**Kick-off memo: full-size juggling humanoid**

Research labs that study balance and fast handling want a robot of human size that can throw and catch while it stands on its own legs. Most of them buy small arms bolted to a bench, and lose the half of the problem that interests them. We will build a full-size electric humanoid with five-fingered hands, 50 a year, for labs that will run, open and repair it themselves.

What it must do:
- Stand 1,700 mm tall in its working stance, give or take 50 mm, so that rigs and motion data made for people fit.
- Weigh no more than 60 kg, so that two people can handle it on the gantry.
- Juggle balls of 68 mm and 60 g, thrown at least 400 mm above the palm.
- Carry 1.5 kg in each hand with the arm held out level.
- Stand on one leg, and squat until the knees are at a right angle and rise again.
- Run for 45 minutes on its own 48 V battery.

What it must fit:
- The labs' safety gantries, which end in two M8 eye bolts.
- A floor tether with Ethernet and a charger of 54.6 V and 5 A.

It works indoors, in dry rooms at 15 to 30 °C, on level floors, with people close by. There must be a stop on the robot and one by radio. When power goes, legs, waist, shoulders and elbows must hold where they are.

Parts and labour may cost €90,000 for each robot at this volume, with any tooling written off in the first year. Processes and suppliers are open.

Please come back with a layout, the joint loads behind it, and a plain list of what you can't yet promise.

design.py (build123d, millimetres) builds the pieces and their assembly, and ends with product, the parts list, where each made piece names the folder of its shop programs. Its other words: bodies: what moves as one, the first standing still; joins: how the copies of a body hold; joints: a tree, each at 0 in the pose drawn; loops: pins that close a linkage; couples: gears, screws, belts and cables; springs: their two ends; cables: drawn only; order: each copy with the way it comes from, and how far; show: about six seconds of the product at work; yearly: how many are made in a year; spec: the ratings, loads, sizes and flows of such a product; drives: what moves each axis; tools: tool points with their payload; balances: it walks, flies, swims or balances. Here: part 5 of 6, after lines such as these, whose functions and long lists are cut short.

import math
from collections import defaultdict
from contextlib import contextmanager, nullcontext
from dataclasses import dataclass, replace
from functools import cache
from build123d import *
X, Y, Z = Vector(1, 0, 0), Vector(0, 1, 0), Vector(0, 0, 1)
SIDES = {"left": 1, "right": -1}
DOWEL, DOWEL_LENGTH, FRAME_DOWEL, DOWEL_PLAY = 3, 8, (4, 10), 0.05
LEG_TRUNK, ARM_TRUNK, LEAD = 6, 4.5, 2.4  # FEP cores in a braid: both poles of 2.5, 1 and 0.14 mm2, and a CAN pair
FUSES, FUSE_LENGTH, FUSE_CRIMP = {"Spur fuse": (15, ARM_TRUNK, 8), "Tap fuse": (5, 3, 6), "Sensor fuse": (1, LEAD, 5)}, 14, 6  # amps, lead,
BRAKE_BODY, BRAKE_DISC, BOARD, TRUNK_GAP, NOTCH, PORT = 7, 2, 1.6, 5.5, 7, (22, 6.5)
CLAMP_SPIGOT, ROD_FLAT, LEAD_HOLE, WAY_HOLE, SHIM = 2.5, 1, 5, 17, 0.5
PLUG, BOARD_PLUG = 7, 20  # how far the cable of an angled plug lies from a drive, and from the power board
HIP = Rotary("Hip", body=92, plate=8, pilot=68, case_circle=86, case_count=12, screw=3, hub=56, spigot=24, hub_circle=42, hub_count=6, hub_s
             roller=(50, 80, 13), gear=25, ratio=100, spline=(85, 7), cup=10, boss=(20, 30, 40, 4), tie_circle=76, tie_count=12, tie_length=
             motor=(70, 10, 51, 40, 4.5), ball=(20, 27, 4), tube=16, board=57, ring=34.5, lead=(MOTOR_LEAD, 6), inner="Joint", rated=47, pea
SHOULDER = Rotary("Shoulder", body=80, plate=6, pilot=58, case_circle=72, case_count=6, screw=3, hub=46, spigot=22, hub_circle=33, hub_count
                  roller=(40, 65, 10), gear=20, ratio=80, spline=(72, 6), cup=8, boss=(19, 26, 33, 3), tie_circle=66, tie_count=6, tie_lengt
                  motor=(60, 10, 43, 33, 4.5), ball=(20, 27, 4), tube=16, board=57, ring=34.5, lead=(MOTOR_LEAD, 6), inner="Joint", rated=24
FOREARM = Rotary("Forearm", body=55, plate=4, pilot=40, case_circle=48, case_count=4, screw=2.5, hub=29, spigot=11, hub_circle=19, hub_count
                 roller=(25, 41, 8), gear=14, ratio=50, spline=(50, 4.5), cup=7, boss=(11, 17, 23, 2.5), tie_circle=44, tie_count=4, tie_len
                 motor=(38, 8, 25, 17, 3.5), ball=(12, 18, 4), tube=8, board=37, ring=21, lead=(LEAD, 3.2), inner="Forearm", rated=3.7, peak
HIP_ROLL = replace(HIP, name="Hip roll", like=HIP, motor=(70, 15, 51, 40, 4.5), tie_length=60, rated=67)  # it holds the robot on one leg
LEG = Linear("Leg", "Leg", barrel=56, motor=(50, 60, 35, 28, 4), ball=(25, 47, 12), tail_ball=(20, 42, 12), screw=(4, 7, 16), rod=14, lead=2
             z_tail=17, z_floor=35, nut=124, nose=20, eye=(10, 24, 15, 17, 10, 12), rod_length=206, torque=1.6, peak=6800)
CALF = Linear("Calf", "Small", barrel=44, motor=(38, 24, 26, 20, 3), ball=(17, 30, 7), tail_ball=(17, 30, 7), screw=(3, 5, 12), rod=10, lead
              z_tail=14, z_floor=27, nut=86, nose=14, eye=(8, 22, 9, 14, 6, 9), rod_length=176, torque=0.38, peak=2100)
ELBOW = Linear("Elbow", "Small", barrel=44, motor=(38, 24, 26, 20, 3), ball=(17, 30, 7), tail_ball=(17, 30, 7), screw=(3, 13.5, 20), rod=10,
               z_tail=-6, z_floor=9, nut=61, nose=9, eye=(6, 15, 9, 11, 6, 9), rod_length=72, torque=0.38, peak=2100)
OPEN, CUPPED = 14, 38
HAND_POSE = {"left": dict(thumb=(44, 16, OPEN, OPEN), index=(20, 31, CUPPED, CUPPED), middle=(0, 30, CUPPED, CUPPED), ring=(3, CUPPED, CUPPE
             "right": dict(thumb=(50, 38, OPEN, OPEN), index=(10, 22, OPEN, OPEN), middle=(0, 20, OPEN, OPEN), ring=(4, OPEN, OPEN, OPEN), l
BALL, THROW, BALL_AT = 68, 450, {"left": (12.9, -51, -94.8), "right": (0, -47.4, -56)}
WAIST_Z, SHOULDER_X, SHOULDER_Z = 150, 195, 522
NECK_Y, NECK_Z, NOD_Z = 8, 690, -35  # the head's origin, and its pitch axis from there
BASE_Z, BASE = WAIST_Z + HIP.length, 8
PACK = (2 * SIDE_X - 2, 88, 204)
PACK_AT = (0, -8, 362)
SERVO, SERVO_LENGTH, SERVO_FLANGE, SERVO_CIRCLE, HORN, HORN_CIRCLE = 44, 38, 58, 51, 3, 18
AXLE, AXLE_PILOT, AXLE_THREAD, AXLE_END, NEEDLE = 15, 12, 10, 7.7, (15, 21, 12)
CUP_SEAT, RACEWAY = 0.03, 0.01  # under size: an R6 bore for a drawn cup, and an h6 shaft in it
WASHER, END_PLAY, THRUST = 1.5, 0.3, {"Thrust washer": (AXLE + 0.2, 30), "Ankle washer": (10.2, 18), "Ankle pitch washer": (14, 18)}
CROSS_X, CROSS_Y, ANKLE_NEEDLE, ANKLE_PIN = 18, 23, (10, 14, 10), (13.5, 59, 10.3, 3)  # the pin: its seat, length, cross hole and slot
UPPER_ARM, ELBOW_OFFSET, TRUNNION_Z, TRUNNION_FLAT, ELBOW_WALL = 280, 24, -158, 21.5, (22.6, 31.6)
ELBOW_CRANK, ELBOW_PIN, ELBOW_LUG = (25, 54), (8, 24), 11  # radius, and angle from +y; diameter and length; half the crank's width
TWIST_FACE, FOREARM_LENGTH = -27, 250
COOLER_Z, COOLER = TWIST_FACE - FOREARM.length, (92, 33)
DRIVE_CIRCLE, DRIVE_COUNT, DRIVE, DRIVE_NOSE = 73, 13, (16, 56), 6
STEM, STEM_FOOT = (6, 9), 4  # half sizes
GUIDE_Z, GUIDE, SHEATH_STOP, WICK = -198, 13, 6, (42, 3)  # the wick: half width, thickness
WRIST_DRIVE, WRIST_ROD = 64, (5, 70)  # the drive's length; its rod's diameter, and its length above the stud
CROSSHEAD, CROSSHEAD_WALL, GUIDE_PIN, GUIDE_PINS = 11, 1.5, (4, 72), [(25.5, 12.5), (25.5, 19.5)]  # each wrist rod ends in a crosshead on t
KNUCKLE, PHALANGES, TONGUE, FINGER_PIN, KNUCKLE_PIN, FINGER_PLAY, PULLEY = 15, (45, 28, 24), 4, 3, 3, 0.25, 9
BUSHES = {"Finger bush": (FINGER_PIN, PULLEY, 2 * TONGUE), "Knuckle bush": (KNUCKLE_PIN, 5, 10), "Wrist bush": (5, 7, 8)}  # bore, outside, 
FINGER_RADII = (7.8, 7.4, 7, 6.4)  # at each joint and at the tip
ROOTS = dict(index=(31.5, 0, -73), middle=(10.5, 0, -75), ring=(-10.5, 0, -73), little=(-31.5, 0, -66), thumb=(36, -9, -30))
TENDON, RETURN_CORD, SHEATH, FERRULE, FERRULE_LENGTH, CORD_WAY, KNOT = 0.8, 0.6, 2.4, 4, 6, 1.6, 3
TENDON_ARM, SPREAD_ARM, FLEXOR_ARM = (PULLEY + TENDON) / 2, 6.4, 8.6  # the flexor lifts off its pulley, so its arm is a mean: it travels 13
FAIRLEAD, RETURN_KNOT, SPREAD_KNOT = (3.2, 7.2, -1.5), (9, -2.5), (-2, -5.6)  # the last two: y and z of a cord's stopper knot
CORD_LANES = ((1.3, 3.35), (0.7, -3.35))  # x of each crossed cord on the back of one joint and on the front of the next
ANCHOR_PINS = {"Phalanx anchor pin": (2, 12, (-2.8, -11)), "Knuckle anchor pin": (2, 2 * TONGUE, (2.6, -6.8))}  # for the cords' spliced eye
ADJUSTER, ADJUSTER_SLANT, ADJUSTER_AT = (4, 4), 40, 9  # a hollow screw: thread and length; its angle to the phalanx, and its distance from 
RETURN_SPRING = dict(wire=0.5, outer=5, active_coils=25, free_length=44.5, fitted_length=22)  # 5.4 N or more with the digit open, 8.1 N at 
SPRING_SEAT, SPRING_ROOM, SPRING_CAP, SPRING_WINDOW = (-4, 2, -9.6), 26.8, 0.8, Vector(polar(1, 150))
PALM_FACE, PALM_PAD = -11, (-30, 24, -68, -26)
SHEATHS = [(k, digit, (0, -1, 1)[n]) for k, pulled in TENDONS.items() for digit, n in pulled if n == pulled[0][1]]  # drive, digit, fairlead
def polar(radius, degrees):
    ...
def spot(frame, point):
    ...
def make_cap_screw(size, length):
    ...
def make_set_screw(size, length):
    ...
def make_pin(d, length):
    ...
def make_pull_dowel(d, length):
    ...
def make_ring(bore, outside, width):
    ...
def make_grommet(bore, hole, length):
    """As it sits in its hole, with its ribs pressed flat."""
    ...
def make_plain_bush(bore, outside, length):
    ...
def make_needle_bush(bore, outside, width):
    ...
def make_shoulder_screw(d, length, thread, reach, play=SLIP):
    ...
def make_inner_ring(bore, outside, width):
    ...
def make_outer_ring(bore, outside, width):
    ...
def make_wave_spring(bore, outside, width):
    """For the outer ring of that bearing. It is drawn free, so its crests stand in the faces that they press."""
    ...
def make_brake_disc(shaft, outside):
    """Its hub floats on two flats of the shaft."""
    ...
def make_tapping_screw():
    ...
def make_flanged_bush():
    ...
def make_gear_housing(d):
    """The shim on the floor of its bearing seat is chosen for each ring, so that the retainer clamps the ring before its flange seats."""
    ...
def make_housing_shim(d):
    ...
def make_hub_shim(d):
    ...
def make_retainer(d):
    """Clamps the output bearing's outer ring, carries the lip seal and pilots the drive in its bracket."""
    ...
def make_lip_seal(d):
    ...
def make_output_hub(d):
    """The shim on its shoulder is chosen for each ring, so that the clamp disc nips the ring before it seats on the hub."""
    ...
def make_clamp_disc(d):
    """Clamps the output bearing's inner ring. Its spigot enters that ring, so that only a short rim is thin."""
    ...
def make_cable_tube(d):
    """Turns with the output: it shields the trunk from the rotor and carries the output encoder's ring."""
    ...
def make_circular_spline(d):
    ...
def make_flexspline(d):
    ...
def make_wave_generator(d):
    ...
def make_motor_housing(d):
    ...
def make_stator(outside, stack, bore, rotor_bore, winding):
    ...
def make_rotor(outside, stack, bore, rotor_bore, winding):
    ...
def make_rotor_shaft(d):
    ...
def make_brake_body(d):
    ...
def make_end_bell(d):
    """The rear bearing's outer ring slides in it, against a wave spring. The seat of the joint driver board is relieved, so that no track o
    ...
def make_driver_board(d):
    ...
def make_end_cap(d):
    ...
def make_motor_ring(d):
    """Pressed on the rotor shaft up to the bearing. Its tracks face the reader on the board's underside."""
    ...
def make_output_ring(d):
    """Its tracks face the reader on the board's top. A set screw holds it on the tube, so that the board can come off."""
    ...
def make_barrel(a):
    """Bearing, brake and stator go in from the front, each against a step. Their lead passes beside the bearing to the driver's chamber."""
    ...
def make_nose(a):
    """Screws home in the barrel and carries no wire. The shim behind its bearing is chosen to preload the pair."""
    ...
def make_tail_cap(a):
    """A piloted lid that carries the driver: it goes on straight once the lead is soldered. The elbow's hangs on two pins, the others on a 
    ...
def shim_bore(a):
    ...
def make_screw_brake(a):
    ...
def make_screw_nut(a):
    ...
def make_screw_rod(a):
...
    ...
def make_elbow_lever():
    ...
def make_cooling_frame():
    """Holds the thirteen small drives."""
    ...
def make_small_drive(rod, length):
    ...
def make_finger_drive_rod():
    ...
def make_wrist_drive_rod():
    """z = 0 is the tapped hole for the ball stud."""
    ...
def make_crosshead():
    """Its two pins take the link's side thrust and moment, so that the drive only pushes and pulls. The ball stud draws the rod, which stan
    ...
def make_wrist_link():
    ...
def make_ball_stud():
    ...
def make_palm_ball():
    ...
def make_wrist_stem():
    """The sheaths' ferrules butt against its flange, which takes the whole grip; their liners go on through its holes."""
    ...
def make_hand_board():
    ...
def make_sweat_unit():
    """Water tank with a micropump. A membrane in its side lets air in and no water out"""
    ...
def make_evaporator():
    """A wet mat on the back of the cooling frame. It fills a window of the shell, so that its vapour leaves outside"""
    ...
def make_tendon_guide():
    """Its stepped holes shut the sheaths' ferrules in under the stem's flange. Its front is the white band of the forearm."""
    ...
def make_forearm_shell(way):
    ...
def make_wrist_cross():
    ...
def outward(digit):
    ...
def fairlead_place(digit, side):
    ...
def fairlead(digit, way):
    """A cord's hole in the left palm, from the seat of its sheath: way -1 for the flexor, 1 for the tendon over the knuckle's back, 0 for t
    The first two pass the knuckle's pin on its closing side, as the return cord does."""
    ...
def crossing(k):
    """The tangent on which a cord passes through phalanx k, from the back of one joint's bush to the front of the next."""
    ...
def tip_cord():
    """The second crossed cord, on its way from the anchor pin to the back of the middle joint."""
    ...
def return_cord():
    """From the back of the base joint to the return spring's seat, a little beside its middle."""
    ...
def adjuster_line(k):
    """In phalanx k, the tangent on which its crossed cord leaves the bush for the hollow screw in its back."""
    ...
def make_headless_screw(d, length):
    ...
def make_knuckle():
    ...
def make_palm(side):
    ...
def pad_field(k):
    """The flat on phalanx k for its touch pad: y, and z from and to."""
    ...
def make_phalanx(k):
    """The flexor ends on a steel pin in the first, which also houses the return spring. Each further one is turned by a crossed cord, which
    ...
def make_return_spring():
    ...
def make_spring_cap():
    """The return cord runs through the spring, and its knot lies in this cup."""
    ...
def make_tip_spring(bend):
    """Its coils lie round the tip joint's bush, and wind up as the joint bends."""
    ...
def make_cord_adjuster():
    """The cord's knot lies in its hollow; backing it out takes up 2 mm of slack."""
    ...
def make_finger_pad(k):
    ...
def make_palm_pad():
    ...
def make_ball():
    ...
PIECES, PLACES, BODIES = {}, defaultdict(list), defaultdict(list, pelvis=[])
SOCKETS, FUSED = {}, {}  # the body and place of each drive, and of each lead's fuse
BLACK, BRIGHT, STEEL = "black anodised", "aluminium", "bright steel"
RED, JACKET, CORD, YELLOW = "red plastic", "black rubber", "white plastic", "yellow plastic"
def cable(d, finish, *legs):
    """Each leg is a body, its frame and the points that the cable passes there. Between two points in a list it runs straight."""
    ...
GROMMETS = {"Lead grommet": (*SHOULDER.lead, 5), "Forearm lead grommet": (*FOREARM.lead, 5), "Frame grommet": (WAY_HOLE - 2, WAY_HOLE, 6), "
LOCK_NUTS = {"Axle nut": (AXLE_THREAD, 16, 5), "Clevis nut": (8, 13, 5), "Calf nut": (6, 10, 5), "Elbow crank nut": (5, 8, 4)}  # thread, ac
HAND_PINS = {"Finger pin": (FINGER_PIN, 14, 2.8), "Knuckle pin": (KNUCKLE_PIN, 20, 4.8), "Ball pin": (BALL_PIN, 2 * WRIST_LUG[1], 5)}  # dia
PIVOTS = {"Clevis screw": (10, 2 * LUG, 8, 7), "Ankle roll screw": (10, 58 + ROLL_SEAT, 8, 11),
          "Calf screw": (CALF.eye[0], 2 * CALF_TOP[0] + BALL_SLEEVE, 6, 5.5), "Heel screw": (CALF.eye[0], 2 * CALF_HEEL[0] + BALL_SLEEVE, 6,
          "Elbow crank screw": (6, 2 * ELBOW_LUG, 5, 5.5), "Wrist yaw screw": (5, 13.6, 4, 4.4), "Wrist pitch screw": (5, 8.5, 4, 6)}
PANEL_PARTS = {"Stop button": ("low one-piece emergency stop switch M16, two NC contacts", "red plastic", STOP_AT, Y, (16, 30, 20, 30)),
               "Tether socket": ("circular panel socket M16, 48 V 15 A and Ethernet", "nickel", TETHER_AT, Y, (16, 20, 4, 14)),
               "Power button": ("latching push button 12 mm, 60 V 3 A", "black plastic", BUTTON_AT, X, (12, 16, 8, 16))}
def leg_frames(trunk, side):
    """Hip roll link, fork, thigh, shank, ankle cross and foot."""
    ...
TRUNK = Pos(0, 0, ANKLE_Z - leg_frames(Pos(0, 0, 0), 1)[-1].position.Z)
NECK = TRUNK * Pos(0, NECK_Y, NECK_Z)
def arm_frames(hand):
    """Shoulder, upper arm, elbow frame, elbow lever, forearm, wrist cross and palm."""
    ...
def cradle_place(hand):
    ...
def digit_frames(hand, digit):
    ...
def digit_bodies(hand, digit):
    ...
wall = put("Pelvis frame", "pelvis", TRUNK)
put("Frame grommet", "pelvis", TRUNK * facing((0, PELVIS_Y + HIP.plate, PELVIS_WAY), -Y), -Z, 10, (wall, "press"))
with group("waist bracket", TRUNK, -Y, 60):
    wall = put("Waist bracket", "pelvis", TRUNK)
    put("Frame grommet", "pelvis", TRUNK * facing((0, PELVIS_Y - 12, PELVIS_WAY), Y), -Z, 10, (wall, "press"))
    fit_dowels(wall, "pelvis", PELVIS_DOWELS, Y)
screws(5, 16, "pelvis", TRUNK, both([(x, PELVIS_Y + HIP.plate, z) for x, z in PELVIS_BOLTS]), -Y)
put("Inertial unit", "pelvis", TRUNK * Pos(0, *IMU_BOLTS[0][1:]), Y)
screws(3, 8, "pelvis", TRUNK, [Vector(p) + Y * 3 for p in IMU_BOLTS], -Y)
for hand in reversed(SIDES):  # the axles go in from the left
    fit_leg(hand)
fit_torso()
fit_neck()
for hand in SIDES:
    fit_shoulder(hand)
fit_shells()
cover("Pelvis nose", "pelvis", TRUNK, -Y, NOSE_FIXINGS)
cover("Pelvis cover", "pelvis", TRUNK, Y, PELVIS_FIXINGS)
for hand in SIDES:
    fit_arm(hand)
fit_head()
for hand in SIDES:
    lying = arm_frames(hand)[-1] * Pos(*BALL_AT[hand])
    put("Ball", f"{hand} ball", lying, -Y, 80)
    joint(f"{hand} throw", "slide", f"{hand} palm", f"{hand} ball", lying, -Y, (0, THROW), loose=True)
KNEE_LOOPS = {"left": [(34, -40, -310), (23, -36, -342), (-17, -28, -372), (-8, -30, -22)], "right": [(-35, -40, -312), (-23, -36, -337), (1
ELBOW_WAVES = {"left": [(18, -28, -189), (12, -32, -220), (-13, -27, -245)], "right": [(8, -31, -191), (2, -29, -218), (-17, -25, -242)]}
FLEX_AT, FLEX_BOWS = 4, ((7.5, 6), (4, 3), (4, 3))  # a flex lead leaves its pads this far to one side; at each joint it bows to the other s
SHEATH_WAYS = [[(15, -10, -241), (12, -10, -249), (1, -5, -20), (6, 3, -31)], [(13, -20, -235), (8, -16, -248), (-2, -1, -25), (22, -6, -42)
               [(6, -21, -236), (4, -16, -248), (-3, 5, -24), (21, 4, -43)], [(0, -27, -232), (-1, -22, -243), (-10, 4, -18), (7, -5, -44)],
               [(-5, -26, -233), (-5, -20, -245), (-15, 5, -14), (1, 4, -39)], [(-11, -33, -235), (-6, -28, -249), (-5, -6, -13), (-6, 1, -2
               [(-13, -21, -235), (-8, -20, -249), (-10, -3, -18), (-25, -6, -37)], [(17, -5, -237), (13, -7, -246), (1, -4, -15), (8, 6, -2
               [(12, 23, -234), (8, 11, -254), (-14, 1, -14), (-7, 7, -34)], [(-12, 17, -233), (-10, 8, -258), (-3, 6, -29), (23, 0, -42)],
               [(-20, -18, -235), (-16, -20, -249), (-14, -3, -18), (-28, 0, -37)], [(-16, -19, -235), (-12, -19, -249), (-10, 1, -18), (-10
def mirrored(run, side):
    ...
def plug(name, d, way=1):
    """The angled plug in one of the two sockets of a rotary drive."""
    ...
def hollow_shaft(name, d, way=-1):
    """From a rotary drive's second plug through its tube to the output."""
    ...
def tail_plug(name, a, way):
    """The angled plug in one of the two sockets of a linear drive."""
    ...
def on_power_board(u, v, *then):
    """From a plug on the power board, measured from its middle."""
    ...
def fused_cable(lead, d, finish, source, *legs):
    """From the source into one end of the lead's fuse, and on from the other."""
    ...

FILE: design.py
def wire_torso():
    pack, rear = PACK_AT[1] + PACK[1] / 2, PANEL_Y + CONTACTORS[0][1][2]
    (x, first), (_, second) = (unit[0] for unit in CONTACTORS)
    relay, resistor = (Vector(unit[0][0], unit[1][0] / 2 - 9, DECK_Z + 10) for unit in DECK_UNITS.values())
    for socket in POWER_SOCKETS.values():
        top = on_power_board(*socket)
        cable(6, JACKET, (*top, Vector(top[-1]) - Y * BOARD_PLUG))
    cable(6, RED, ("torso", TRUNK, [(x + 4, pack, PACK_LEADS_Z), (x + 4, rear - 15, PACK_LEADS_Z)], [(x + 4, rear + 6, first + 13), (x + 4, rear + 5.5, first + 7)]))
    cable(6, RED, ("torso", TRUNK, (x, rear + 3, first - 12), (x, rear + 3, second + 12)))
    cable(6, RED, on_power_board(*POWER_SOCKETS["supply"], (34, 73, 290), (46, rear + 2.5, 276), (x, rear + 3, second - 10)))
    cable(6, JACKET, on_power_board(*POWER_SOCKETS["return"], (40, 63, 353), [(46, PANEL_Y, PACK_LEADS_Z), (46, pack, PACK_LEADS_Z)]))
    cable(3, RED, on_power_board(*POWER_SOCKETS["coil"], (38, 60, 304), (43, 56, 342), (53, 52, 357), [(57, PANEL_Y, PACK_LEADS_Z), (57, pack, PACK_LEADS_Z)]))  # the pack's fused tap
    fused_cable("precharge", 3, RED, ("torso", TRUNK, (x, rear + 5, second + 12)), on_power_board(*POWER_SOCKETS["coil"]))
    for past, z in (((39, 65, 303), first - 14), ((38, 65, 286), second + 4)):  # coils and mirror contacts
        cable(LEAD, JACKET, on_power_board(*POWER_SOCKETS["coil"], past, (49, 64, z)))
    cable(ARM_TRUNK, RED, on_power_board(*POWER_SOCKETS["dump"], (-83, 67, 330), (-84, 60, 420), (-70, 56, 530), resistor + (-2, 22, -14), resistor))
    cable(3, JACKET, on_power_board(*POWER_SOCKETS["computer"], (-64, 66, 361), (-60, 60, 372)))
    cable(3, "grey plastic", on_power_board(*POWER_SOCKETS["controller"], (-8, 80, 344), (36, 76, 372), (52, 69, 388), (56, 59, 392)))
    cable(3, "blue plastic", ("torso", TRUNK, (15, 50, 410), (28, 53, 410), (41, 50, 410)))
    cable(3, JACKET, on_power_board(*POWER_SOCKETS["stop"], (22, 76, 380), (30, 72, 440), (52, 56, 530), relay + (4, 20, -12), relay + X * 5))
    cable(LEAD, JACKET, ("torso", TRUNK, Vector(STOP_AT) - Y * 30, (6, 55, 502), (36, 52, 546), relay + (-6, 19, -10), relay - X * 5))
    cable(LEAD, JACKET, on_power_board(*POWER_SOCKETS["button"], (44, 76, 362), (84, 64, 374), (98, 46, 378), (99, 32, 380), Vector(BUTTON_AT) - X * 16))
    lugs = Vector(TETHER_AT) - Y * 15.5
    cable(3, JACKET, on_power_board(*POWER_SOCKETS["tether"], (12, 71, 262), lugs + X * 3))
    cable(3, "blue plastic", ("torso", TRUNK, lugs - X * 3, (-14, 73, 258), (-20, 82, 290), (-34, 82, 346), (-36, 68, 372)))  # Ethernet, to the computer
    servo = TRUNK * Pos(0, NECK_Y, DECK_Z)
    cable(3, JACKET, on_power_board(*POWER_SOCKETS["neck"], (-24, 78, 374), (-20, 80, 446), (-20, 50, 490), (-8, 0, 520), (-3, -29, 560)),
          ("torso", servo, (-3, -37, 4), (-3, -32, 15), (-3, -SERVO / 2, 19)))
    cable(3, JACKET, ("torso", servo, (0, SERVO / 2, 19), (7, 39, 26), (23, 41, 41)), ("neck", NECK, (24, 39, -57), (7, 37, -41), (0, SERVO / 2, NOD_Z)))  # a loop for the neck's yaw
    cable(3, "blue plastic", ("torso", TRUNK, (-10, 60, 456), (-10, 52, 478), (-2, 4, 510), (3, -29, 556), (3, -29, DECK_Z + 6)),
          ("neck", NECK, (10, -33, -70), (0, -31, NOD_Z)), ("head", NECK, (-6, -18, 6), (0, -34, 34), (0, -54, 40)))
    cable(ARM_TRUNK, JACKET, on_power_board(*POWER_SOCKETS["waist"], (-12, 63, 256), (14, 42, 251), (21, 20, 249)), plug("waist yaw", HIP))
    fused_cable("inertial unit", LEAD, JACKET, plug("waist yaw", HIP, -1), ("torso", TRUNK, (-10, -35, 251), (0, -22, 251), [(0, -4.5, BASE_Z - 6), (0, -4.5, WAIST_Z)]),
                ("pelvis", TRUNK, (0, -2, 132), (0, 18, PELVIS_WAY - 5), (0, 54, PELVIS_WAY - 5), (0, 61, 109), (0, 61, 97)))
    cable(8, JACKET, ("torso", TRUNK, Vector(TETHER_AT) + Y * 4, (6, 130, 240)),
          ("pelvis", TRUNK, (60, 185, 130), (104, 130, -150), (114, 90, -560)), ("pelvis", Pos(0, 0, 0), (128, 110, 70), (190, 170, 6), (340, 300, 4)))


def wire_leg(hand):
    """The trunk swings across in a loop behind the hip's axle, and in another before the knee's: 225 and 306 long, of which a full squat needs 202 and 280."""
    side = SIDES[hand]
    hip, fork, thigh, shank, _, foot = leg_frames(TRUNK, side)
    on = lambda link, frame, *runs: (link, frame, *(mirrored(run, side) for run in runs))
    roll, yaw, knee, pitch, b_thigh, b_shank = (f"{hand} {name}" for name in ("hip roll", "hip yaw", "knee", "hip pitch", "thigh", "shank"))
    first, second = (f"{hand} outer calf", f"{hand} inner calf")[::side]
    x, behind, above = POWER_BOARD[0][0] + POWER_SOCKETS[f"{hand} leg"][0], (18, 100, 117), (0, 24, HIP.length + 10.5)
    fused_cable(roll, ARM_TRUNK, JACKET, on("pelvis", TRUNK, behind), on("pelvis", TRUNK, (49, 142, 104)), plug(roll, HIP_ROLL, -side))  # spurs, spliced to the trunk: the leg's current passes these boards by
    fused_cable(yaw, ARM_TRUNK, JACKET, (*SOCKETS[yaw], above), plug(yaw, HIP))
    cable(LEG_TRUNK, JACKET, on_power_board(*POWER_SOCKETS[f"{hand} leg"], (0.85 * x, 62, 257), (0.5 * x, 42, 251)),
          on("torso", TRUNK, (4, 13, 250), [(3.2, 1, 230), (3.2, 1, WAIST_Z - 4)]),
          on("pelvis", TRUNK, [(3.2, 24, PELVIS_WAY + 1), (3.2, 54, PELVIS_WAY + 1)], behind, (44, 138, 114), (76, 147, 113)),
          (*SOCKETS[roll], [(0, 0, HIP_ROLL.length - 12), (0, 3.5, 8)]), (f"{hand} hip", hip, [(0, 47.5, 15), (0, 48, 22)]),
          (*SOCKETS[yaw], above, [(0, -1, HIP.length - 12), (0, 0, 6)]), on(f"{hand} hip fork", fork, (-5, 43, 28), (-19, 21, 1)),
          on(b_thigh, thigh, (-9, 18, -31), (36, 51, -52)), tail_plug(knee, LEG, side))
    cable(LEG_TRUNK, JACKET, tail_plug(knee, LEG, -side), on(b_thigh, thigh, (35, 28, -140), (30, 16, -172), (19, 0, -198), (30, -16, -224), (35, -28, -252)), tail_plug(pitch, LEG, -side))
    *loop, below = KNEE_LOOPS[hand]
    cable(LEG_TRUNK, JACKET, tail_plug(pitch, LEG, side), (b_thigh, thigh, *loop), (b_shank, shank, below, (22, -27, -60), (28, -16, -110)), tail_plug(first, CALF, 1))
    cable(LEG_TRUNK, JACKET, tail_plug(first, CALF, -1), (b_shank, shank, (18, -22, -146), (0, -31, -148), (-18, -22, -146)), tail_plug(second, CALF, 1))
    fused_cable(f"{hand} foot", LEAD, JACKET, tail_plug(second, CALF, -1), (b_shank, shank, (-10, -8, -198), (-34, -12, -233), (-14, -24, -266), (-19, -19, -298), (-13, -19, -344)),
                (f"{hand} foot", foot, (-16, -28, 2), (-16, -38, -22), (-14, -43, -42), (-10, -34, -53)))  # its wave in the shin is the ankle's slack


def wire_arm(hand):
    """The trunk's wave under the sleeve is the elbow's slack, and the touch lead's bow in the forearm is the wrist's."""
    side = SIDES[hand]
    _, arm, frame, lever, forearm, _, palm = arm_frames(hand)
    pitch, roll, yaw, elbow, twist, b_forearm = (f"{hand} {name}" for name in ("shoulder pitch", "shoulder roll", "arm yaw", "elbow", "forearm roll", "forearm"))
    x, board = POWER_BOARD[0][0] + POWER_SOCKETS[f"{hand} arm"][0], STEM[0] + 2 + BOARD
    rim, end = SHOULDER.can / 2, SHOULDER.length
    cable(ARM_TRUNK, JACKET, on_power_board(*POWER_SOCKETS[f"{hand} arm"], (x, 78, 374), (x, 80, 446), (side * 22, 56, 486), (side * 42, 24, 499)), plug(pitch, SHOULDER, -side))
    cable(ARM_TRUNK, JACKET, hollow_shaft(pitch, SHOULDER, side), (f"{hand} shoulder", cradle_place(hand), (0, 54, 0), (0, 41, 14)),
          (*SOCKETS[roll], (0, rim + 2.5, end - 12), (0, rim - 6, end - 1), (4, 18, end + 4)), plug(roll, SHOULDER))
    cable(ARM_TRUNK, JACKET, hollow_shaft(roll, SHOULDER), (f"{hand} upper arm", arm, (0, 47, -10), (0, 49, -32), (0, 35, -45), (1, 22, -45)), plug(yaw, SHOULDER))
    cable(ARM_TRUNK, JACKET, hollow_shaft(yaw, SHOULDER), (f"{hand} elbow frame", frame, (1, -4, -139), (6, -19, -146), (6, -29, -156)), tail_plug(elbow, ELBOW, 1))
    cable(ARM_TRUNK, JACKET, tail_plug(elbow, ELBOW, -1), (f"{hand} elbow frame", frame, *ELBOW_WAVES[hand], (-17, -9, -274)),
          (f"{hand} elbow lever", lever, (-16, 20, 0), (-4, ELBOW_OFFSET + 1, -15)),
          (*SOCKETS[twist], [(0, 0, -1), (0, 0, FOREARM.length + 2)], (-9, -5, FOREARM.length + 19), (-7, -20, FOREARM.length + 21), (10, -17, FOREARM.length + 13)), plug(twist, FOREARM))
    cable(ARM_TRUNK, JACKET, plug(twist, FOREARM, -1), (b_forearm, forearm, (6, -1, COOLER_Z - 14), (18, -3, STEM_Z), (board + 11, -8, HAND_BOARD_Z + 18)))
    for (x, y, z), eye, notch, (u, v, _) in zip(DRIVE_PLACES, GUIDE_EYES, LEAD_WAYS, HAND_SOCKETS):
        way, hole, top = Vector(*notch[:2]).normalized(), Vector(17, 0) + Vector(x, y) / 7, z + (DRIVE[1] if eye else WRIST_DRIVE)
        cable(1.4, JACKET, (b_forearm, forearm, (x, y, top), Vector(x, y) / 2 + way * 14 + Z * (top + 5), [way * 28 + Z * top, way * 28 + Z * COOLER_Z],
                            way * 23 + Z * (COOLER_Z - 9), hole + Z * (STEM_Z + 4), hole + Z * (STEM_Z - 8), (board + 8, 0.9 * u, HAND_BOARD_Z + v + 5), (board, u, HAND_BOARD_Z + v)))
    for (x, y, z), past, port in zip(CHANNELS, ([(-35, 24, -149), (-34, 11, -155)], []), ((8, 0), (-14, 10))):  # the hoses are bonded into the channels
        cable(2.6, "clear", (b_forearm, forearm, [(x, y, z), (x, y, z - 2)], *past, (-STEM[0] - 16, port[0], HAND_BOARD_Z + port[1])))
    near, far = ([(x, y, z) for z in (COOLER_Z, COOLER_Z + 25)] for x, y, _ in CHANNELS)
    cable(2.6, "clear", (b_forearm, forearm, near, (-21, 32, -54), (-30, 12, -55), (-29, -8, -57), far[::-1]))
    cable(1.2, "clear", (b_forearm, forearm, Vector(near[0]) + Z * 12, (*polar(46.5, 117), COOLER_Z)))  # a capillary from that hose wets the evaporator
    cable(2.6, "clear", (b_forearm, forearm, FILL_VALVE.position, (-4, 27, HAND_BOARD_Z - 5), (-STEM[0] - 2, 18, HAND_BOARD_Z - 5)))
    for colour, z in ((RED, -150), (JACKET, -152)):
        cable(1, colour, (b_forearm, forearm, (board - BOARD, -18, z), (0, -17, z - 1), (-STEM[0], -14, z - 3)))
    cable(1.4, JACKET, (b_forearm, forearm, (board, -12, -176), (23, -10, -178), (30, -5, -189), (27, -9, -203), (20, -11, -214), (15, 2, -234), (15.5, 7, -FOREARM_LENGTH)),
          (f"{hand} palm", palm, (8, 5, -16), (2, 0, -36), (0, PALM_FACE, -47)))


def string_hand(hand):
    """Each tendon runs in a lined sheath. One ferrule is shut in under the stem's flange; the other is crimped on after threading, and its barbs are pressed into the palm.
    The sheaths bow before the wrist and wave in the palm, and straighten when the hand bends back: the middle flexor's is 134 long, and needs 131 at the most.
    The drives' spare stroke takes up stretch."""
    side, (*_, forearm, _, palm) = SIDES[hand], arm_frames(hand)
    on = lambda link, frame, *runs: (link, frame, *(mirrored(run, side) for run in runs))
    b_forearm, b_palm = f"{hand} forearm", f"{hand} palm"

    def bone(digit, k, *runs):
        return digit_bodies(hand, digit)[k], digit_frames(hand, digit)[k], *runs

    def over(digit, k, x):
        return x, *polar(TENDON_ARM, HAND_POSE[hand][digit][k] / 2)

    def crossed(digit, k):
        """Over the back of joint k, and round the front of the next joint's bush to the adjuster."""
        (near, far), line = CORD_LANES[k - 1], adjuster_line(k)
        return bone(digit, k, over(digit, k, near), crossing(k - 1)), bone(digit, k + 1, [line.position, spot(line, Z * (ADJUSTER_AT + 3))])

    for (k, digit, way), bow in zip(SHEATHS, SHEATH_WAYS):
        (x, y, z), eye = DRIVE_PLACES[k], SECOND_EYE if (digit, way) == ("ring", 0) else GUIDE_EYES[k]
        place, (seat, mouth) = palm * fairlead_place(digit, side), fairlead(digit, way)
        ferrules = [(*eye, GUIDE_Z), (*eye, GUIDE_Z - FERRULE_LENGTH)], [tuple(Vector(seat) + (Vector(seat) - Vector(mouth)).normalized() * 4), seat]
        sheath = [on(b_forearm, forearm, [(*eye, GUIDE_Z), (*eye, GUIDE_Z - GUIDE)], *bow[:2]), on(b_palm, palm, *bow[2:]), on(b_palm, place, ferrules[1])]
        ends = {0: [on(*bone(digit, 0, (-6 * outward(digit), -1.4, -2.4), (-4.3 * outward(digit), -2, -5), (-2 * outward(digit), *SPREAD_KNOT)))], 1: crossed(digit, 1),
                -1: [bone(digit, 1, (0.6, *ANCHOR_PINS["Phalanx anchor pin"][2]))]}
        cable(TENDON, CORD, on(f"{hand} tendon {k}", forearm, (x, y, z - 24)), on(b_forearm, forearm, [(*eye, GUIDE_Z + SHEATH_STOP), (*eye, GUIDE_Z + 1)]), *sheath,
              on(b_palm, place, mouth), *ends[way])
        cable(SHEATH, STEEL, *sheath)
        for link, frame, ferrule in zip((b_forearm, b_palm), (forearm, place), ferrules):
            cable(FERRULE, STEEL, on(link, frame, ferrule))
    for digit in ROOTS:
        x, y, _ = fairlead(digit, 1)[1]
        knot = on(b_palm, palm * fairlead_place(digit, side), (x, *RETURN_KNOT), (x, y + 0.6, RETURN_KNOT[1] - 1))
        cap = f"{hand} {digit} return", digit_frames(hand, digit)[1], Vector(SPRING_SEAT) - Z * RETURN_SPRING["fitted_length"]
        cable(RETURN_CORD, CORD, knot, bone(digit, 1, over(digit, 1, return_cord()[0][0]), return_cord()), cap)
        cable(TENDON, CORD, bone(digit, 1, tip_cord()), *crossed(digit, 2))
        if digit in ("ring", "little"):
            cable(TENDON, CORD, bone(digit, 0, (CORD_LANES[0][0], *ANCHOR_PINS["Knuckle anchor pin"][2]), (CORD_LANES[0][0], TENDON_ARM, -KNUCKLE)), *crossed(digit, 1))

def wire_touch_pads(hand):
    """A flex lead runs from the palm's pad to each digit, and there from pad to pad. Its bows are the slack for the stretched digit."""
    side, palm = SIDES[hand], arm_frames(hand)[-1]
    for digit, angles in HAND_POSE[hand].items():
        frames, bodies, (x, _, z) = digit_frames(hand, digit), digit_bodies(hand, digit), ROOTS[digit]
        start = (f"{hand} palm", palm, (side * min(max(x, PALM_PAD[0] + 3), PALM_PAD[1] - 3), PALM_FACE - 2.7, max(z, PALM_PAD[2] + 2)),
                 (side * 0.9 * x, -19, z) if digit == "thumb" else (side * 0.95 * x, -14.5, z - 4))
        way = -side if digit == "index" else side
        for k, (bow, lift) in enumerate(FLEX_BOWS):
            y, far, near = pad_field(k)
            loop = polar(-FINGER_RADII[k] - lift, angles[k + 1] / 2)
            across = -way * (bow / 3 if (digit, k) == ("thumb", 0) else bow)  # the thumb's lead comes from the side
            cable(0.4, JACKET, start, (bodies[k + 1], frames[k + 1], (across, *loop), (way * FLEX_AT, y - 2.1, near - 2)))
            start = (bodies[k + 1], frames[k + 1], (way * FLEX_AT, y - 2.1, far + 2))


wire_torso()
for hand in SIDES:
    wire_leg(hand)
    wire_arm(hand)
    string_hand(hand)
    wire_touch_pads(hand)


def copies(piece, shape):
    return [place * shape for place in PLACES[piece]]


if __name__ == "__main__":
    assembly = Compound(children=[
        *copies("Pelvis frame", make_pelvis_frame()),  # Pelvis frame
        *copies("Frame grommet", make_grommet(*GROMMETS["Frame grommet"])),  # Frame grommet
        *copies("Waist bracket", make_waist_bracket()),  # Waist bracket
        *copies("Frame dowel", make_pin(*FRAME_DOWEL)),  # Frame dowel
        *copies("Inertial unit", make_inertial_unit()),  # Inertial unit
        *copies("Hip gear housing", make_gear_housing(HIP)),  # Hip gear housing
        *copies("Hip housing shim", make_housing_shim(HIP)),  # Hip housing shim
        *copies("Hip hub shim", make_hub_shim(HIP)),  # Hip hub shim
        *copies("Hip output bearing outer ring", make_outer_ring(*HIP.roller)),  # Hip output bearing outer ring
        *copies("Hip output bearing inner ring", make_inner_ring(*HIP.roller)),  # Hip output bearing inner ring
        *copies("Hip retainer", make_retainer(HIP)),  # Hip retainer
        *copies("Hip lip seal", make_lip_seal(HIP)),  # Hip lip seal
        *copies("Hip output hub", make_output_hub(HIP)),  # Hip output hub
        *copies("Dowel", make_pin(DOWEL, DOWEL_LENGTH)),  # Dowel
        *copies("Hip clamp disc", make_clamp_disc(HIP)),  # Hip clamp disc
        *copies("Hip flexspline", make_flexspline(HIP)),  # Hip flexspline
        *copies("Hip circular spline", make_circular_spline(HIP)),  # Hip circular spline
        *copies("Hip cable tube", make_cable_tube(HIP)),  # Hip cable tube
        *copies("Hip motor housing", make_motor_housing(HIP)),  # Hip motor housing
        *copies("Joint rotor bearing outer ring", make_outer_ring(*SHOULDER.ball)),  # Joint rotor bearing outer ring
        *copies("Joint rotor bearing inner ring", make_inner_ring(*SHOULDER.ball)),  # Joint rotor bearing inner ring
        *copies("Hip stator", make_stator(*HIP.motor)),  # Hip stator
        *copies("Hip rotor shaft", make_rotor_shaft(HIP)),  # Hip rotor shaft
        *copies("Hip rotor", make_rotor(*HIP.motor)),  # Hip rotor
        *copies("Hip wave generator", make_wave_generator(HIP)),  # Hip wave generator
        *copies("Joint brake", make_brake_body(SHOULDER)),  # Joint brake
        *copies("Joint brake disc", make_brake_disc(SHOULDER.collar, SHOULDER.disc)),  # Joint brake disc
        *copies("Joint wave spring", make_wave_spring(*SHOULDER.ball)),  # Joint wave spring
        *copies("Hip end bell", make_end_bell(HIP)),  # Hip end bell
        *copies("Lead grommet", make_grommet(*GROMMETS["Lead grommet"])),  # Lead grommet
        *copies("Joint motor encoder ring", make_motor_ring(SHOULDER)),  # Joint motor encoder ring
        *copies("Joint driver board", make_driver_board(SHOULDER)),  # Joint driver board
        *copies("Joint output encoder ring", make_output_ring(SHOULDER)),  # Joint output encoder ring
        *copies("Set screw", make_set_screw(2, 3)),  # Set screw
        *copies("Hip end cap", make_end_cap(HIP)),  # Hip end cap
        *copies("Hip roll cable tube", make_cable_tube(HIP_ROLL)),  # Hip roll cable tube
        *copies("Hip roll motor housing", make_motor_housing(HIP_ROLL)),  # Hip roll motor housing
        *copies("Hip roll stator", make_stator(*HIP_ROLL.motor)),  # Hip roll stator
        *copies("Hip roll rotor shaft", make_rotor_shaft(HIP_ROLL)),  # Hip roll rotor shaft
        *copies("Hip roll rotor", make_rotor(*HIP_ROLL.motor)),  # Hip roll rotor
        *copies("Hip bracket", make_hip_bracket()),  # Hip bracket
        *copies("Hip drum", make_hip_drum()),  # Hip drum
        *copies("Hip fork", make_hip_fork()),  # Hip fork
        *copies("Leg needle bearing", make_needle_bush(*NEEDLE)),  # Leg needle bearing
        *copies("Thrust washer", make_ring(*THRUST["Thrust washer"], WASHER)),  # Thrust washer
        *copies("Thigh frame", make_thigh_frame()),  # Thigh frame
        *copies("Leg axle", make_leg_axle()),  # Leg axle
        *copies("Axle nut", make_lock_nut(*LOCK_NUTS["Axle nut"])),  # Axle nut
        *copies("Shank frame", make_shank_frame()),  # Shank frame
        *copies("Ankle needle bearing", make_needle_bush(*ANKLE_NEEDLE)),  # Ankle needle bearing
        *copies("Leg barrel", make_barrel(LEG)),  # Leg barrel
        *copies("Leg nose", make_nose(LEG)),  # Leg nose
        *copies("Leg preload shim", make_ring(shim_bore(LEG), LEG.ball[1] - 0.1, SHIM)),  # Leg preload shim
        *copies("Leg tail bearing outer ring", make_outer_ring(*LEG.tail_ball)),  # Leg tail bearing outer ring
        *copies("Leg tail bearing inner ring", make_inner_ring(*LEG.tail_ball)),  # Leg tail bearing inner ring
        *copies("Leg rod bush", make_rod_bush(LEG)),  # Leg rod bush
        *copies("Leg screw bearing outer ring", make_outer_ring(*LEG.ball)),  # Leg screw bearing outer ring
        *copies("Leg screw bearing inner ring", make_inner_ring(*LEG.ball)),  # Leg screw bearing inner ring
        *copies("Leg screw stator", make_stator(*LEG.motor)),  # Leg screw stator
        *copies("Leg screw nut", make_screw_nut(LEG)),  # Leg screw nut
        *copies("Leg screw rod", make_screw_rod(LEG)),  # Leg screw rod
        *copies("Leg screw rotor", make_rotor(*LEG.motor)),  # Leg screw rotor
        *copies("Leg screw brake", make_screw_brake(LEG)),  # Leg screw brake
        *copies("Leg screw brake disc", make_brake_disc(LEG.motor[3], LEG.disc)),  # Leg screw brake disc
        *copies("Encoder magnet", make_pin(6, 2)),  # Encoder magnet
        *copies("Leg tail cap", make_tail_cap(LEG)),  # Leg tail cap
        *copies("Leg screw driver", make_micro_driver(LEG)),  # Leg screw driver
        *copies("Leg rod end", make_rod_end(LEG)),  # Leg rod end
        *copies("Leg rod end shim", make_ring(LEG.eye[4] + 0.1, LEG.shoulder, SHIM)),  # Leg rod end shim
        *copies("Clevis screw", make_shoulder_screw(*PIVOTS["Clevis screw"])),  # Clevis screw
        *copies("Clevis nut", make_lock_nut(*LOCK_NUTS["Clevis nut"])),  # Clevis nut
        *copies("Foot plate", make_foot_plate()),  # Foot plate
        *copies("Foot sensor", make_foot_sensor()),  # Foot sensor
        *copies("Shoe", make_shoe()),  # Shoe
        *copies("Tapping screw", make_tapping_screw()),  # Tapping screw
        *copies("Sole", make_sole()),  # Sole
        *copies("Ankle block", make_ankle_block()),  # Ankle block
        *copies("Ankle cross", make_ankle_cross()),  # Ankle cross
        *copies("Ankle washer", make_ring(*THRUST["Ankle washer"], WASHER)),  # Ankle washer
        *copies("Ankle pitch washer", make_ring(*THRUST["Ankle pitch washer"], WASHER)),  # Ankle pitch washer
        *copies("Ankle roll screw", make_shoulder_screw(*PIVOTS["Ankle roll screw"], RACEWAY)),  # Ankle roll screw
        *copies("Ankle pin", make_ankle_pin()),  # Ankle pin
        *copies("Calf barrel", make_barrel(CALF)),  # Calf barrel
        *copies("Calf nose", make_nose(CALF)),  # Calf nose
        *copies("Small preload shim", make_ring(shim_bore(CALF), CALF.ball[1] - 0.1, SHIM)),  # Small preload shim
        *copies("Small rod bush", make_rod_bush(CALF)),  # Small rod bush
        *copies("Small screw bearing outer ring", make_outer_ring(*CALF.ball)),  # Small screw bearing outer ring
        *copies("Small screw bearing inner ring", make_inner_ring(*CALF.ball)),  # Small screw bearing inner ring
        *copies("Small screw stator", make_stator(*CALF.motor)),  # Small screw stator
        *copies("Calf screw nut", make_screw_nut(CALF)),  # Calf screw nut
        *copies("Calf screw rod", make_screw_rod(CALF)),  # Calf screw rod
        *copies("Small screw rotor", make_rotor(*CALF.motor)),  # Small screw rotor
        *copies("Small screw brake", make_screw_brake(CALF)),  # Small screw brake
        *copies("Small screw brake disc", make_brake_disc(CALF.motor[3], CALF.disc)),  # Small screw brake disc
        *copies("Calf tail cap", make_tail_cap(CALF)),  # Calf tail cap
        *copies("Small screw driver", make_micro_driver(CALF)),  # Small screw driver
        *copies("Calf rod end", make_rod_end(CALF)),  # Calf rod end
        *copies("Small rod end shim", make_ring(CALF.eye[4] + 0.1, CALF.shoulder, SHIM)),  # Small rod end shim
        *copies("Calf rod end ball", make_rod_end_ball()),  # Calf rod end ball
        *copies("Calf screw", make_shoulder_screw(*PIVOTS["Calf screw"])),  # Calf screw
        *copies("Calf nut", make_lock_nut(*LOCK_NUTS["Calf nut"])),  # Calf nut
        *copies("Heel screw", make_shoulder_screw(*PIVOTS["Heel screw"])),  # Heel screw
        *copies("Shin cover", make_shin_cover()),  # Shin cover
        *copies("Thigh rear cover", make_thigh_rear_cover()),  # Thigh rear cover
        *copies("Knee cheek left", make_knee_cheek(1)),  # Knee cheek left
        *copies("Knee cheek right", make_knee_cheek(-1)),  # Knee cheek right
        *copies("Knee cover", make_knee_cover()),  # Knee cover
        *copies("Thigh front cover", make_thigh_front_cover()),  # Thigh front cover
        *copies("Calf cover left", make_calf_cover(1)),  # Calf cover left
        *copies("Calf cover right", make_calf_cover(-1)),  # Calf cover right
        *copies("Torso base", make_torso_base()),  # Torso base
        *copies("Torso side", make_torso_side()),  # Torso side
        *copies("Battery rail", make_battery_rail()),  # Battery rail
        *copies("Shoulder girdle", make_shoulder_girdle()),  # Shoulder girdle
        *copies("Lifting socket", make_lifting_socket()),  # Lifting socket
        *copies("Battery", make_battery()),  # Battery
        *copies("Back panel", make_back_panel()),  # Back panel
        *copies("Computer", make_boxed_unit(COMPUTER, fins=13)),  # Computer
        *copies("Controller", make_boxed_unit(CONTROLLER)),  # Controller
        *copies("Contactor", make_boxed_unit(CONTACTORS[0])),  # Contactor
        *copies("Safety relay", make_boxed_unit(DECK_UNITS["Safety relay"])),  # Safety relay
        *copies("Dump resistor", make_boxed_unit(DECK_UNITS["Dump resistor"])),  # Dump resistor
        *copies("Spur fuse", make_line_fuse(*FUSES["Spur fuse"][1:])),  # Spur fuse
        *copies("Tap fuse", make_line_fuse(*FUSES["Tap fuse"][1:])),  # Tap fuse
        *copies("Sensor fuse", make_line_fuse(*FUSES["Sensor fuse"][1:])),  # Sensor fuse
        *copies("Spacer", make_ring(3.2, 6, STANDOFF)),  # Spacer
        *copies("Power board", make_power_board()),  # Power board
        *copies("Neck servo", make_neck_servo()),  # Neck servo
        *copies("Neck servo horn", make_neck_servo_horn()),  # Neck servo horn
        *copies("Neck post", make_neck_post()),  # Neck post
        *copies("Neck sleeve", make_neck_sleeve()),  # Neck sleeve
        *copies("Head carrier", make_head_carrier()),  # Head carrier
        *copies("Shoulder gear housing", make_gear_housing(SHOULDER)),  # Shoulder gear housing
        *copies("Shoulder housing shim", make_housing_shim(SHOULDER)),  # Shoulder housing shim
        *copies("Shoulder hub shim", make_hub_shim(SHOULDER)),  # Shoulder hub shim
        *copies("Shoulder output bearing outer ring", make_outer_ring(*SHOULDER.roller)),  # Shoulder output bearing outer ring
        *copies("Shoulder output bearing inner ring", make_inner_ring(*SHOULDER.roller)),  # Shoulder output bearing inner ring
        *copies("Shoulder retainer", make_retainer(SHOULDER)),  # Shoulder retainer
        *copies("Shoulder lip seal", make_lip_seal(SHOULDER)),  # Shoulder lip seal
        *copies("Shoulder output hub", make_output_hub(SHOULDER)),  # Shoulder output hub
        *copies("Shoulder clamp disc", make_clamp_disc(SHOULDER)),  # Shoulder clamp disc
        *copies("Shoulder flexspline", make_flexspline(SHOULDER)),  # Shoulder flexspline
        *copies("Shoulder circular spline", make_circular_spline(SHOULDER)),  # Shoulder circular spline
        *copies("Shoulder cable tube", make_cable_tube(SHOULDER)),  # Shoulder cable tube
        *copies("Shoulder motor housing", make_motor_housing(SHOULDER)),  # Shoulder motor housing
        *copies("Shoulder stator", make_stator(*SHOULDER.motor)),  # Shoulder stator
        *copies("Shoulder rotor shaft", make_rotor_shaft(SHOULDER)),  # Shoulder rotor shaft
        *copies("Shoulder rotor", make_rotor(*SHOULDER.motor)),  # Shoulder rotor
        *copies("Shoulder wave generator", make_wave_generator(SHOULDER)),  # Shoulder wave generator
        *copies("Shoulder end bell", make_end_bell(SHOULDER)),  # Shoulder end bell
        *copies("Shoulder end cap", make_end_cap(SHOULDER)),  # Shoulder end cap
        *copies("Belly front shell", make_belly_shell(-1)),  # Belly front shell
        *copies("Belly rear shell", make_belly_shell(1)),  # Belly rear shell
        *copies("Chest shell", make_chest_shell()),  # Chest shell
        *copies("Back shell", make_back_shell()),  # Back shell
        *copies("Stop button", make_panel_part(*PANEL_PARTS["Stop button"][-1])),  # Stop button
        *copies("Panel nut M16", make_panel_nut(16)),  # Panel nut M16
        *copies("Tether socket", make_panel_part(*PANEL_PARTS["Tether socket"][-1])),  # Tether socket
        *copies("Power button", make_panel_part(*PANEL_PARTS["Power button"][-1])),  # Power button
        *copies("Panel nut M12", make_panel_nut(12)),  # Panel nut M12
        *copies("Pelvis nose", make_pelvis_nose()),  # Pelvis nose
        *copies("Pelvis cover", make_pelvis_cover()),  # Pelvis cover
        *copies("Shoulder bracket", make_shoulder_bracket()),  # Shoulder bracket
        *copies("Shoulder cone left", make_shoulder_cone(1)),  # Shoulder cone left
        *copies("Shoulder yoke", make_shoulder_yoke()),  # Shoulder yoke
        *copies("Elbow frame", make_elbow_frame()),  # Elbow frame
        *copies("Flanged bush", make_flanged_bush()),  # Flanged bush
        *copies("Forearm gear housing", make_gear_housing(FOREARM)),  # Forearm gear housing
        *copies("Forearm housing shim", make_housing_shim(FOREARM)),  # Forearm housing shim
        *copies("Forearm hub shim", make_hub_shim(FOREARM)),  # Forearm hub shim
        *copies("Forearm output bearing outer ring", make_outer_ring(*FOREARM.roller)),  # Forearm output bearing outer ring
        *copies("Forearm output bearing inner ring", make_inner_ring(*FOREARM.roller)),  # Forearm output bearing inner ring
        *copies("Forearm retainer", make_retainer(FOREARM)),  # Forearm retainer
        *copies("Forearm lip seal", make_lip_seal(FOREARM)),  # Forearm lip seal
        *copies("Forearm output hub", make_output_hub(FOREARM)),  # Forearm output hub
        *copies("Forearm clamp disc", make_clamp_disc(FOREARM)),  # Forearm clamp disc
        *copies("Forearm flexspline", make_flexspline(FOREARM)),  # Forearm flexspline
        *copies("Forearm circular spline", make_circular_spline(FOREARM)),  # Forearm circular spline
        *copies("Forearm cable tube", make_cable_tube(FOREARM)),  # Forearm cable tube
        *copies("Forearm motor housing", make_motor_housing(FOREARM)),  # Forearm motor housing
        *copies("Forearm rotor bearing outer ring", make_outer_ring(*FOREARM.ball)),  # Forearm rotor bearing outer ring
        *copies("Forearm rotor bearing inner ring", make_inner_ring(*FOREARM.ball)),  # Forearm rotor bearing inner ring
        *copies("Forearm stator", make_stator(*FOREARM.motor)),  # Forearm stator
        *copies("Forearm rotor shaft", make_rotor_shaft(FOREARM)),  # Forearm rotor shaft
        *copies("Forearm rotor", make_rotor(*FOREARM.motor)),  # Forearm rotor
        *copies("Forearm wave generator", make_wave_generator(FOREARM)),  # Forearm wave generator
        *copies("Forearm brake", make_brake_body(FOREARM)),  # Forearm brake
        *copies("Forearm brake disc", make_brake_disc(FOREARM.collar, FOREARM.disc)),  # Forearm brake disc
        *copies("Forearm wave spring", make_wave_spring(*FOREARM.ball)),  # Forearm wave spring
        *copies("Forearm end bell", make_end_bell(FOREARM)),  # Forearm end bell
        *copies("Forearm lead grommet", make_grommet(*GROMMETS["Forearm lead grommet"])),  # Forearm lead grommet
        *copies("Forearm motor encoder ring", make_motor_ring(FOREARM)),  # Forearm motor encoder ring
        *copies("Forearm driver board", make_driver_board(FOREARM)),  # Forearm driver board
        *copies("Forearm output encoder ring", make_output_ring(FOREARM)),  # Forearm output encoder ring
        *copies("Forearm end cap", make_end_cap(FOREARM)),  # Forearm end cap
        *copies("Cooling frame", make_cooling_frame()),  # Cooling frame
        *copies("Finger drive", make_small_drive(4, DRIVE[1])),  # Finger drive
        *copies("Finger drive rod", make_finger_drive_rod()),  # Finger drive rod
        *copies("Wrist drive", make_small_drive(WRIST_ROD[0], WRIST_DRIVE)),  # Wrist drive
        *copies("Wrist drive rod", make_wrist_drive_rod()),  # Wrist drive rod
        *copies("Crosshead", make_crosshead()),  # Crosshead
        *copies("Guide pin", make_pin(*GUIDE_PIN)),  # Guide pin
        *copies("Elbow lever", make_elbow_lever()),  # Elbow lever
        *copies("Elbow grommet", make_grommet(*GROMMETS["Elbow grommet"])),  # Elbow grommet
        *copies("Wrist stem", make_wrist_stem()),  # Wrist stem
        *copies("Short spacer", make_ring(3.2, 6, 2)),  # Short spacer
        *copies("Hand board", make_hand_board()),  # Hand board
        *copies("Sweat unit", make_sweat_unit()),  # Sweat unit
        *copies("Evaporator", make_evaporator()),  # Evaporator
        *copies("Fill valve", make_grommet(1, 6, 8)),  # Fill valve
        *copies("Tendon guide", make_tendon_guide()),  # Tendon guide
        *copies("Wrist cross", make_wrist_cross()),  # Wrist cross
        *copies("Wrist yaw screw", make_shoulder_screw(*PIVOTS["Wrist yaw screw"])),  # Wrist yaw screw
        *copies("Palm left", make_palm(1)),  # Palm left
        *copies("Wrist bush", make_plain_bush(*BUSHES["Wrist bush"])),  # Wrist bush
        *copies("Finger bush", make_plain_bush(*BUSHES["Finger bush"])),  # Finger bush
        *copies("Proximal phalanx", make_phalanx(0)),  # Proximal phalanx
        *copies("Finger pin", make_headless_screw(*HAND_PINS["Finger pin"][:2])),  # Finger pin
        *copies("Proximal pad", make_finger_pad(0)),  # Proximal pad
        *copies("Phalanx anchor pin", make_pin(*ANCHOR_PINS["Phalanx anchor pin"][:2])),  # Phalanx anchor pin
        *copies("Return spring", make_return_spring()),  # Return spring
        *copies("Spring cap", make_spring_cap()),  # Spring cap
        *copies("Middle phalanx", make_phalanx(1)),  # Middle phalanx
        *copies("Middle pad", make_finger_pad(1)),  # Middle pad
        *copies("Cord adjuster", make_cord_adjuster()),  # Cord adjuster
        *copies("Tip spring open", make_tip_spring(OPEN)),  # Tip spring open
        *copies("Tip spring cupped", make_tip_spring(CUPPED)),  # Tip spring cupped
        *copies("Distal phalanx", make_phalanx(2)),  # Distal phalanx
        *copies("Distal pad", make_finger_pad(2)),  # Distal pad
        *copies("Knuckle", make_knuckle()),  # Knuckle
        *copies("Knuckle bush", make_plain_bush(*BUSHES["Knuckle bush"])),  # Knuckle bush
        *copies("Knuckle anchor pin", make_pin(*ANCHOR_PINS["Knuckle anchor pin"][:2])),  # Knuckle anchor pin
        *copies("Knuckle pin", make_headless_screw(*HAND_PINS["Knuckle pin"][:2])),  # Knuckle pin
        *copies("Palm pad", make_palm_pad()),  # Palm pad
        *copies("Wrist pitch screw", make_shoulder_screw(*PIVOTS["Wrist pitch screw"])),  # Wrist pitch screw
        *copies("Wrist link", make_wrist_link()),  # Wrist link
        *copies("Ball stud", make_ball_stud()),  # Ball stud
        *copies("Palm ball", make_palm_ball()),  # Palm ball
        *copies("Ball pin", make_headless_screw(*HAND_PINS["Ball pin"][:2])),  # Ball pin
        *copies("Forearm rear shell", make_forearm_shell(1)),  # Forearm rear shell
        *copies("Forearm front shell", make_forearm_shell(-1)),  # Forearm front shell
        *copies("Elbow barrel", make_barrel(ELBOW)),  # Elbow barrel
        *copies("Elbow nose", make_nose(ELBOW)),  # Elbow nose
        *copies("Elbow screw nut", make_screw_nut(ELBOW)),  # Elbow screw nut
        *copies("Elbow screw rod", make_screw_rod(ELBOW)),  # Elbow screw rod
        *copies("Elbow tail cap", make_tail_cap(ELBOW)),  # Elbow tail cap
        *copies("Elbow rod end", make_rod_end(ELBOW)),  # Elbow rod end
        *copies("Elbow crank screw", make_shoulder_screw(*PIVOTS["Elbow crank screw"])),  # Elbow crank screw
        *copies("Elbow crank nut", make_lock_nut(*LOCK_NUTS["Elbow crank nut"])),  # Elbow crank nut
        *copies("Elbow pin", make_pull_dowel(*ELBOW_PIN)),  # Elbow pin
        *copies("Shoulder front cap left", make_shoulder_cap(1, -1)),  # Shoulder front cap left
        *copies("Arm sleeve", make_arm_sleeve()),  # Arm sleeve
        *copies("Shoulder rear cap left", make_shoulder_cap(1, 1)),  # Shoulder rear cap left
        *copies("Shoulder cone right", make_shoulder_cone(-1)),  # Shoulder cone right
        *copies("Palm right", make_palm(-1)),  # Palm right
        *copies("Shoulder front cap right", make_shoulder_cap(-1, -1)),  # Shoulder front cap right
        *copies("Shoulder rear cap right", make_shoulder_cap(-1, 1)),  # Shoulder rear cap right
        *copies("Camera", make_camera()),  # Camera
        *copies("Visor", make_face_shell("visor")),  # Visor
        *copies("Nape cover", make_face_shell("nape")),  # Nape cover
        *copies("Head dome", make_head_dome()),  # Head dome
        *copies("Ball", make_ball()),  # Ball
        *copies("Screw M5x16", make_cap_screw(5, 16)),  # Screw M5x16
        *copies("Screw M3x8", make_cap_screw(3, 8)),  # Screw M3x8
        *copies("Screw M4x14", make_cap_screw(4, 14)),  # Screw M4x14
        *copies("Screw M2x10", make_cap_screw(2, 10)),  # Screw M2x10
        *copies("Screw M3x55", make_cap_screw(3, 55)),  # Screw M3x55
        *copies("Screw M3x60", make_cap_screw(3, 60)),  # Screw M3x60
        *copies("Screw M3x12", make_cap_screw(3, 12)),  # Screw M3x12
        *copies("Screw M2x6", make_cap_screw(2, 6)),  # Screw M2x6
        *copies("Screw M5x10", make_cap_screw(5, 10)),  # Screw M5x10
        *copies("Screw M4x16", make_cap_screw(4, 16)),  # Screw M4x16
        *copies("Screw M3x6", make_cap_screw(3, 6)),  # Screw M3x6
        *copies("Screw M3x10", make_cap_screw(3, 10)),  # Screw M3x10
        *copies("Screw M3x50", make_cap_screw(3, 50)),  # Screw M3x50
        *copies("Screw M3x20", make_cap_screw(3, 20)),  # Screw M3x20
        *copies("Screw M4x12", make_cap_screw(4, 12)),  # Screw M4x12
        *copies("Screw M2.5x12", make_cap_screw(2.5, 12)),  # Screw M2.5x12
        *copies("Screw M2.5x45", make_cap_screw(2.5, 45)),  # Screw M2.5x45
        *copies("Screw M2.5x8", make_cap_screw(2.5, 8)),  # Screw M2.5x8
    ])


def beat(hand, other):
    side = SIDES[hand]
    stride = {"hip roll": 4, "hip yaw": 8, "hip pitch": 28, "knee": 46, "ankle pitch": 16, "ankle roll": 4, "shoulder roll": 5, "arm yaw": -10, "forearm roll": -6, "wrist yaw": -8,
              "throw": THROW - 30}
    flick = {f"{arm} {axis}": READY[f"{arm} {axis}"] + swing * (arm == hand) for arm in SIDES for axis, swing in (("elbow", 10), ("wrist pitch", -6))}
    return {"move": {**flick, "waist yaw": 12 * side, "neck yaw": 14 * side, "neck pitch": -6, **{f"{hand} {axis}": value for axis, value in stride.items()},
                     **{f"{other} {axis}": 0 for axis in stride}}, "seconds": 0.6}


READY = {"left shoulder pitch": 16, "left elbow": 47, "left wrist pitch": -9, "right shoulder pitch": 4, "right elbow": -13, "right wrist pitch": -14, "left index base": -14,
         "left index middle joint": -20, "left middle middle joint": -24, "left ring base": -18, "left little base": -24}
SHOW = [{"move": READY, "seconds": 0.9}, *[beat("left", "right"), beat("right", "left")] * 3, {"move": dict.fromkeys(beat("left", "right")["move"], 0), "seconds": 0.6},
        {"move": dict.fromkeys(READY, 0), "seconds": 0.9}]
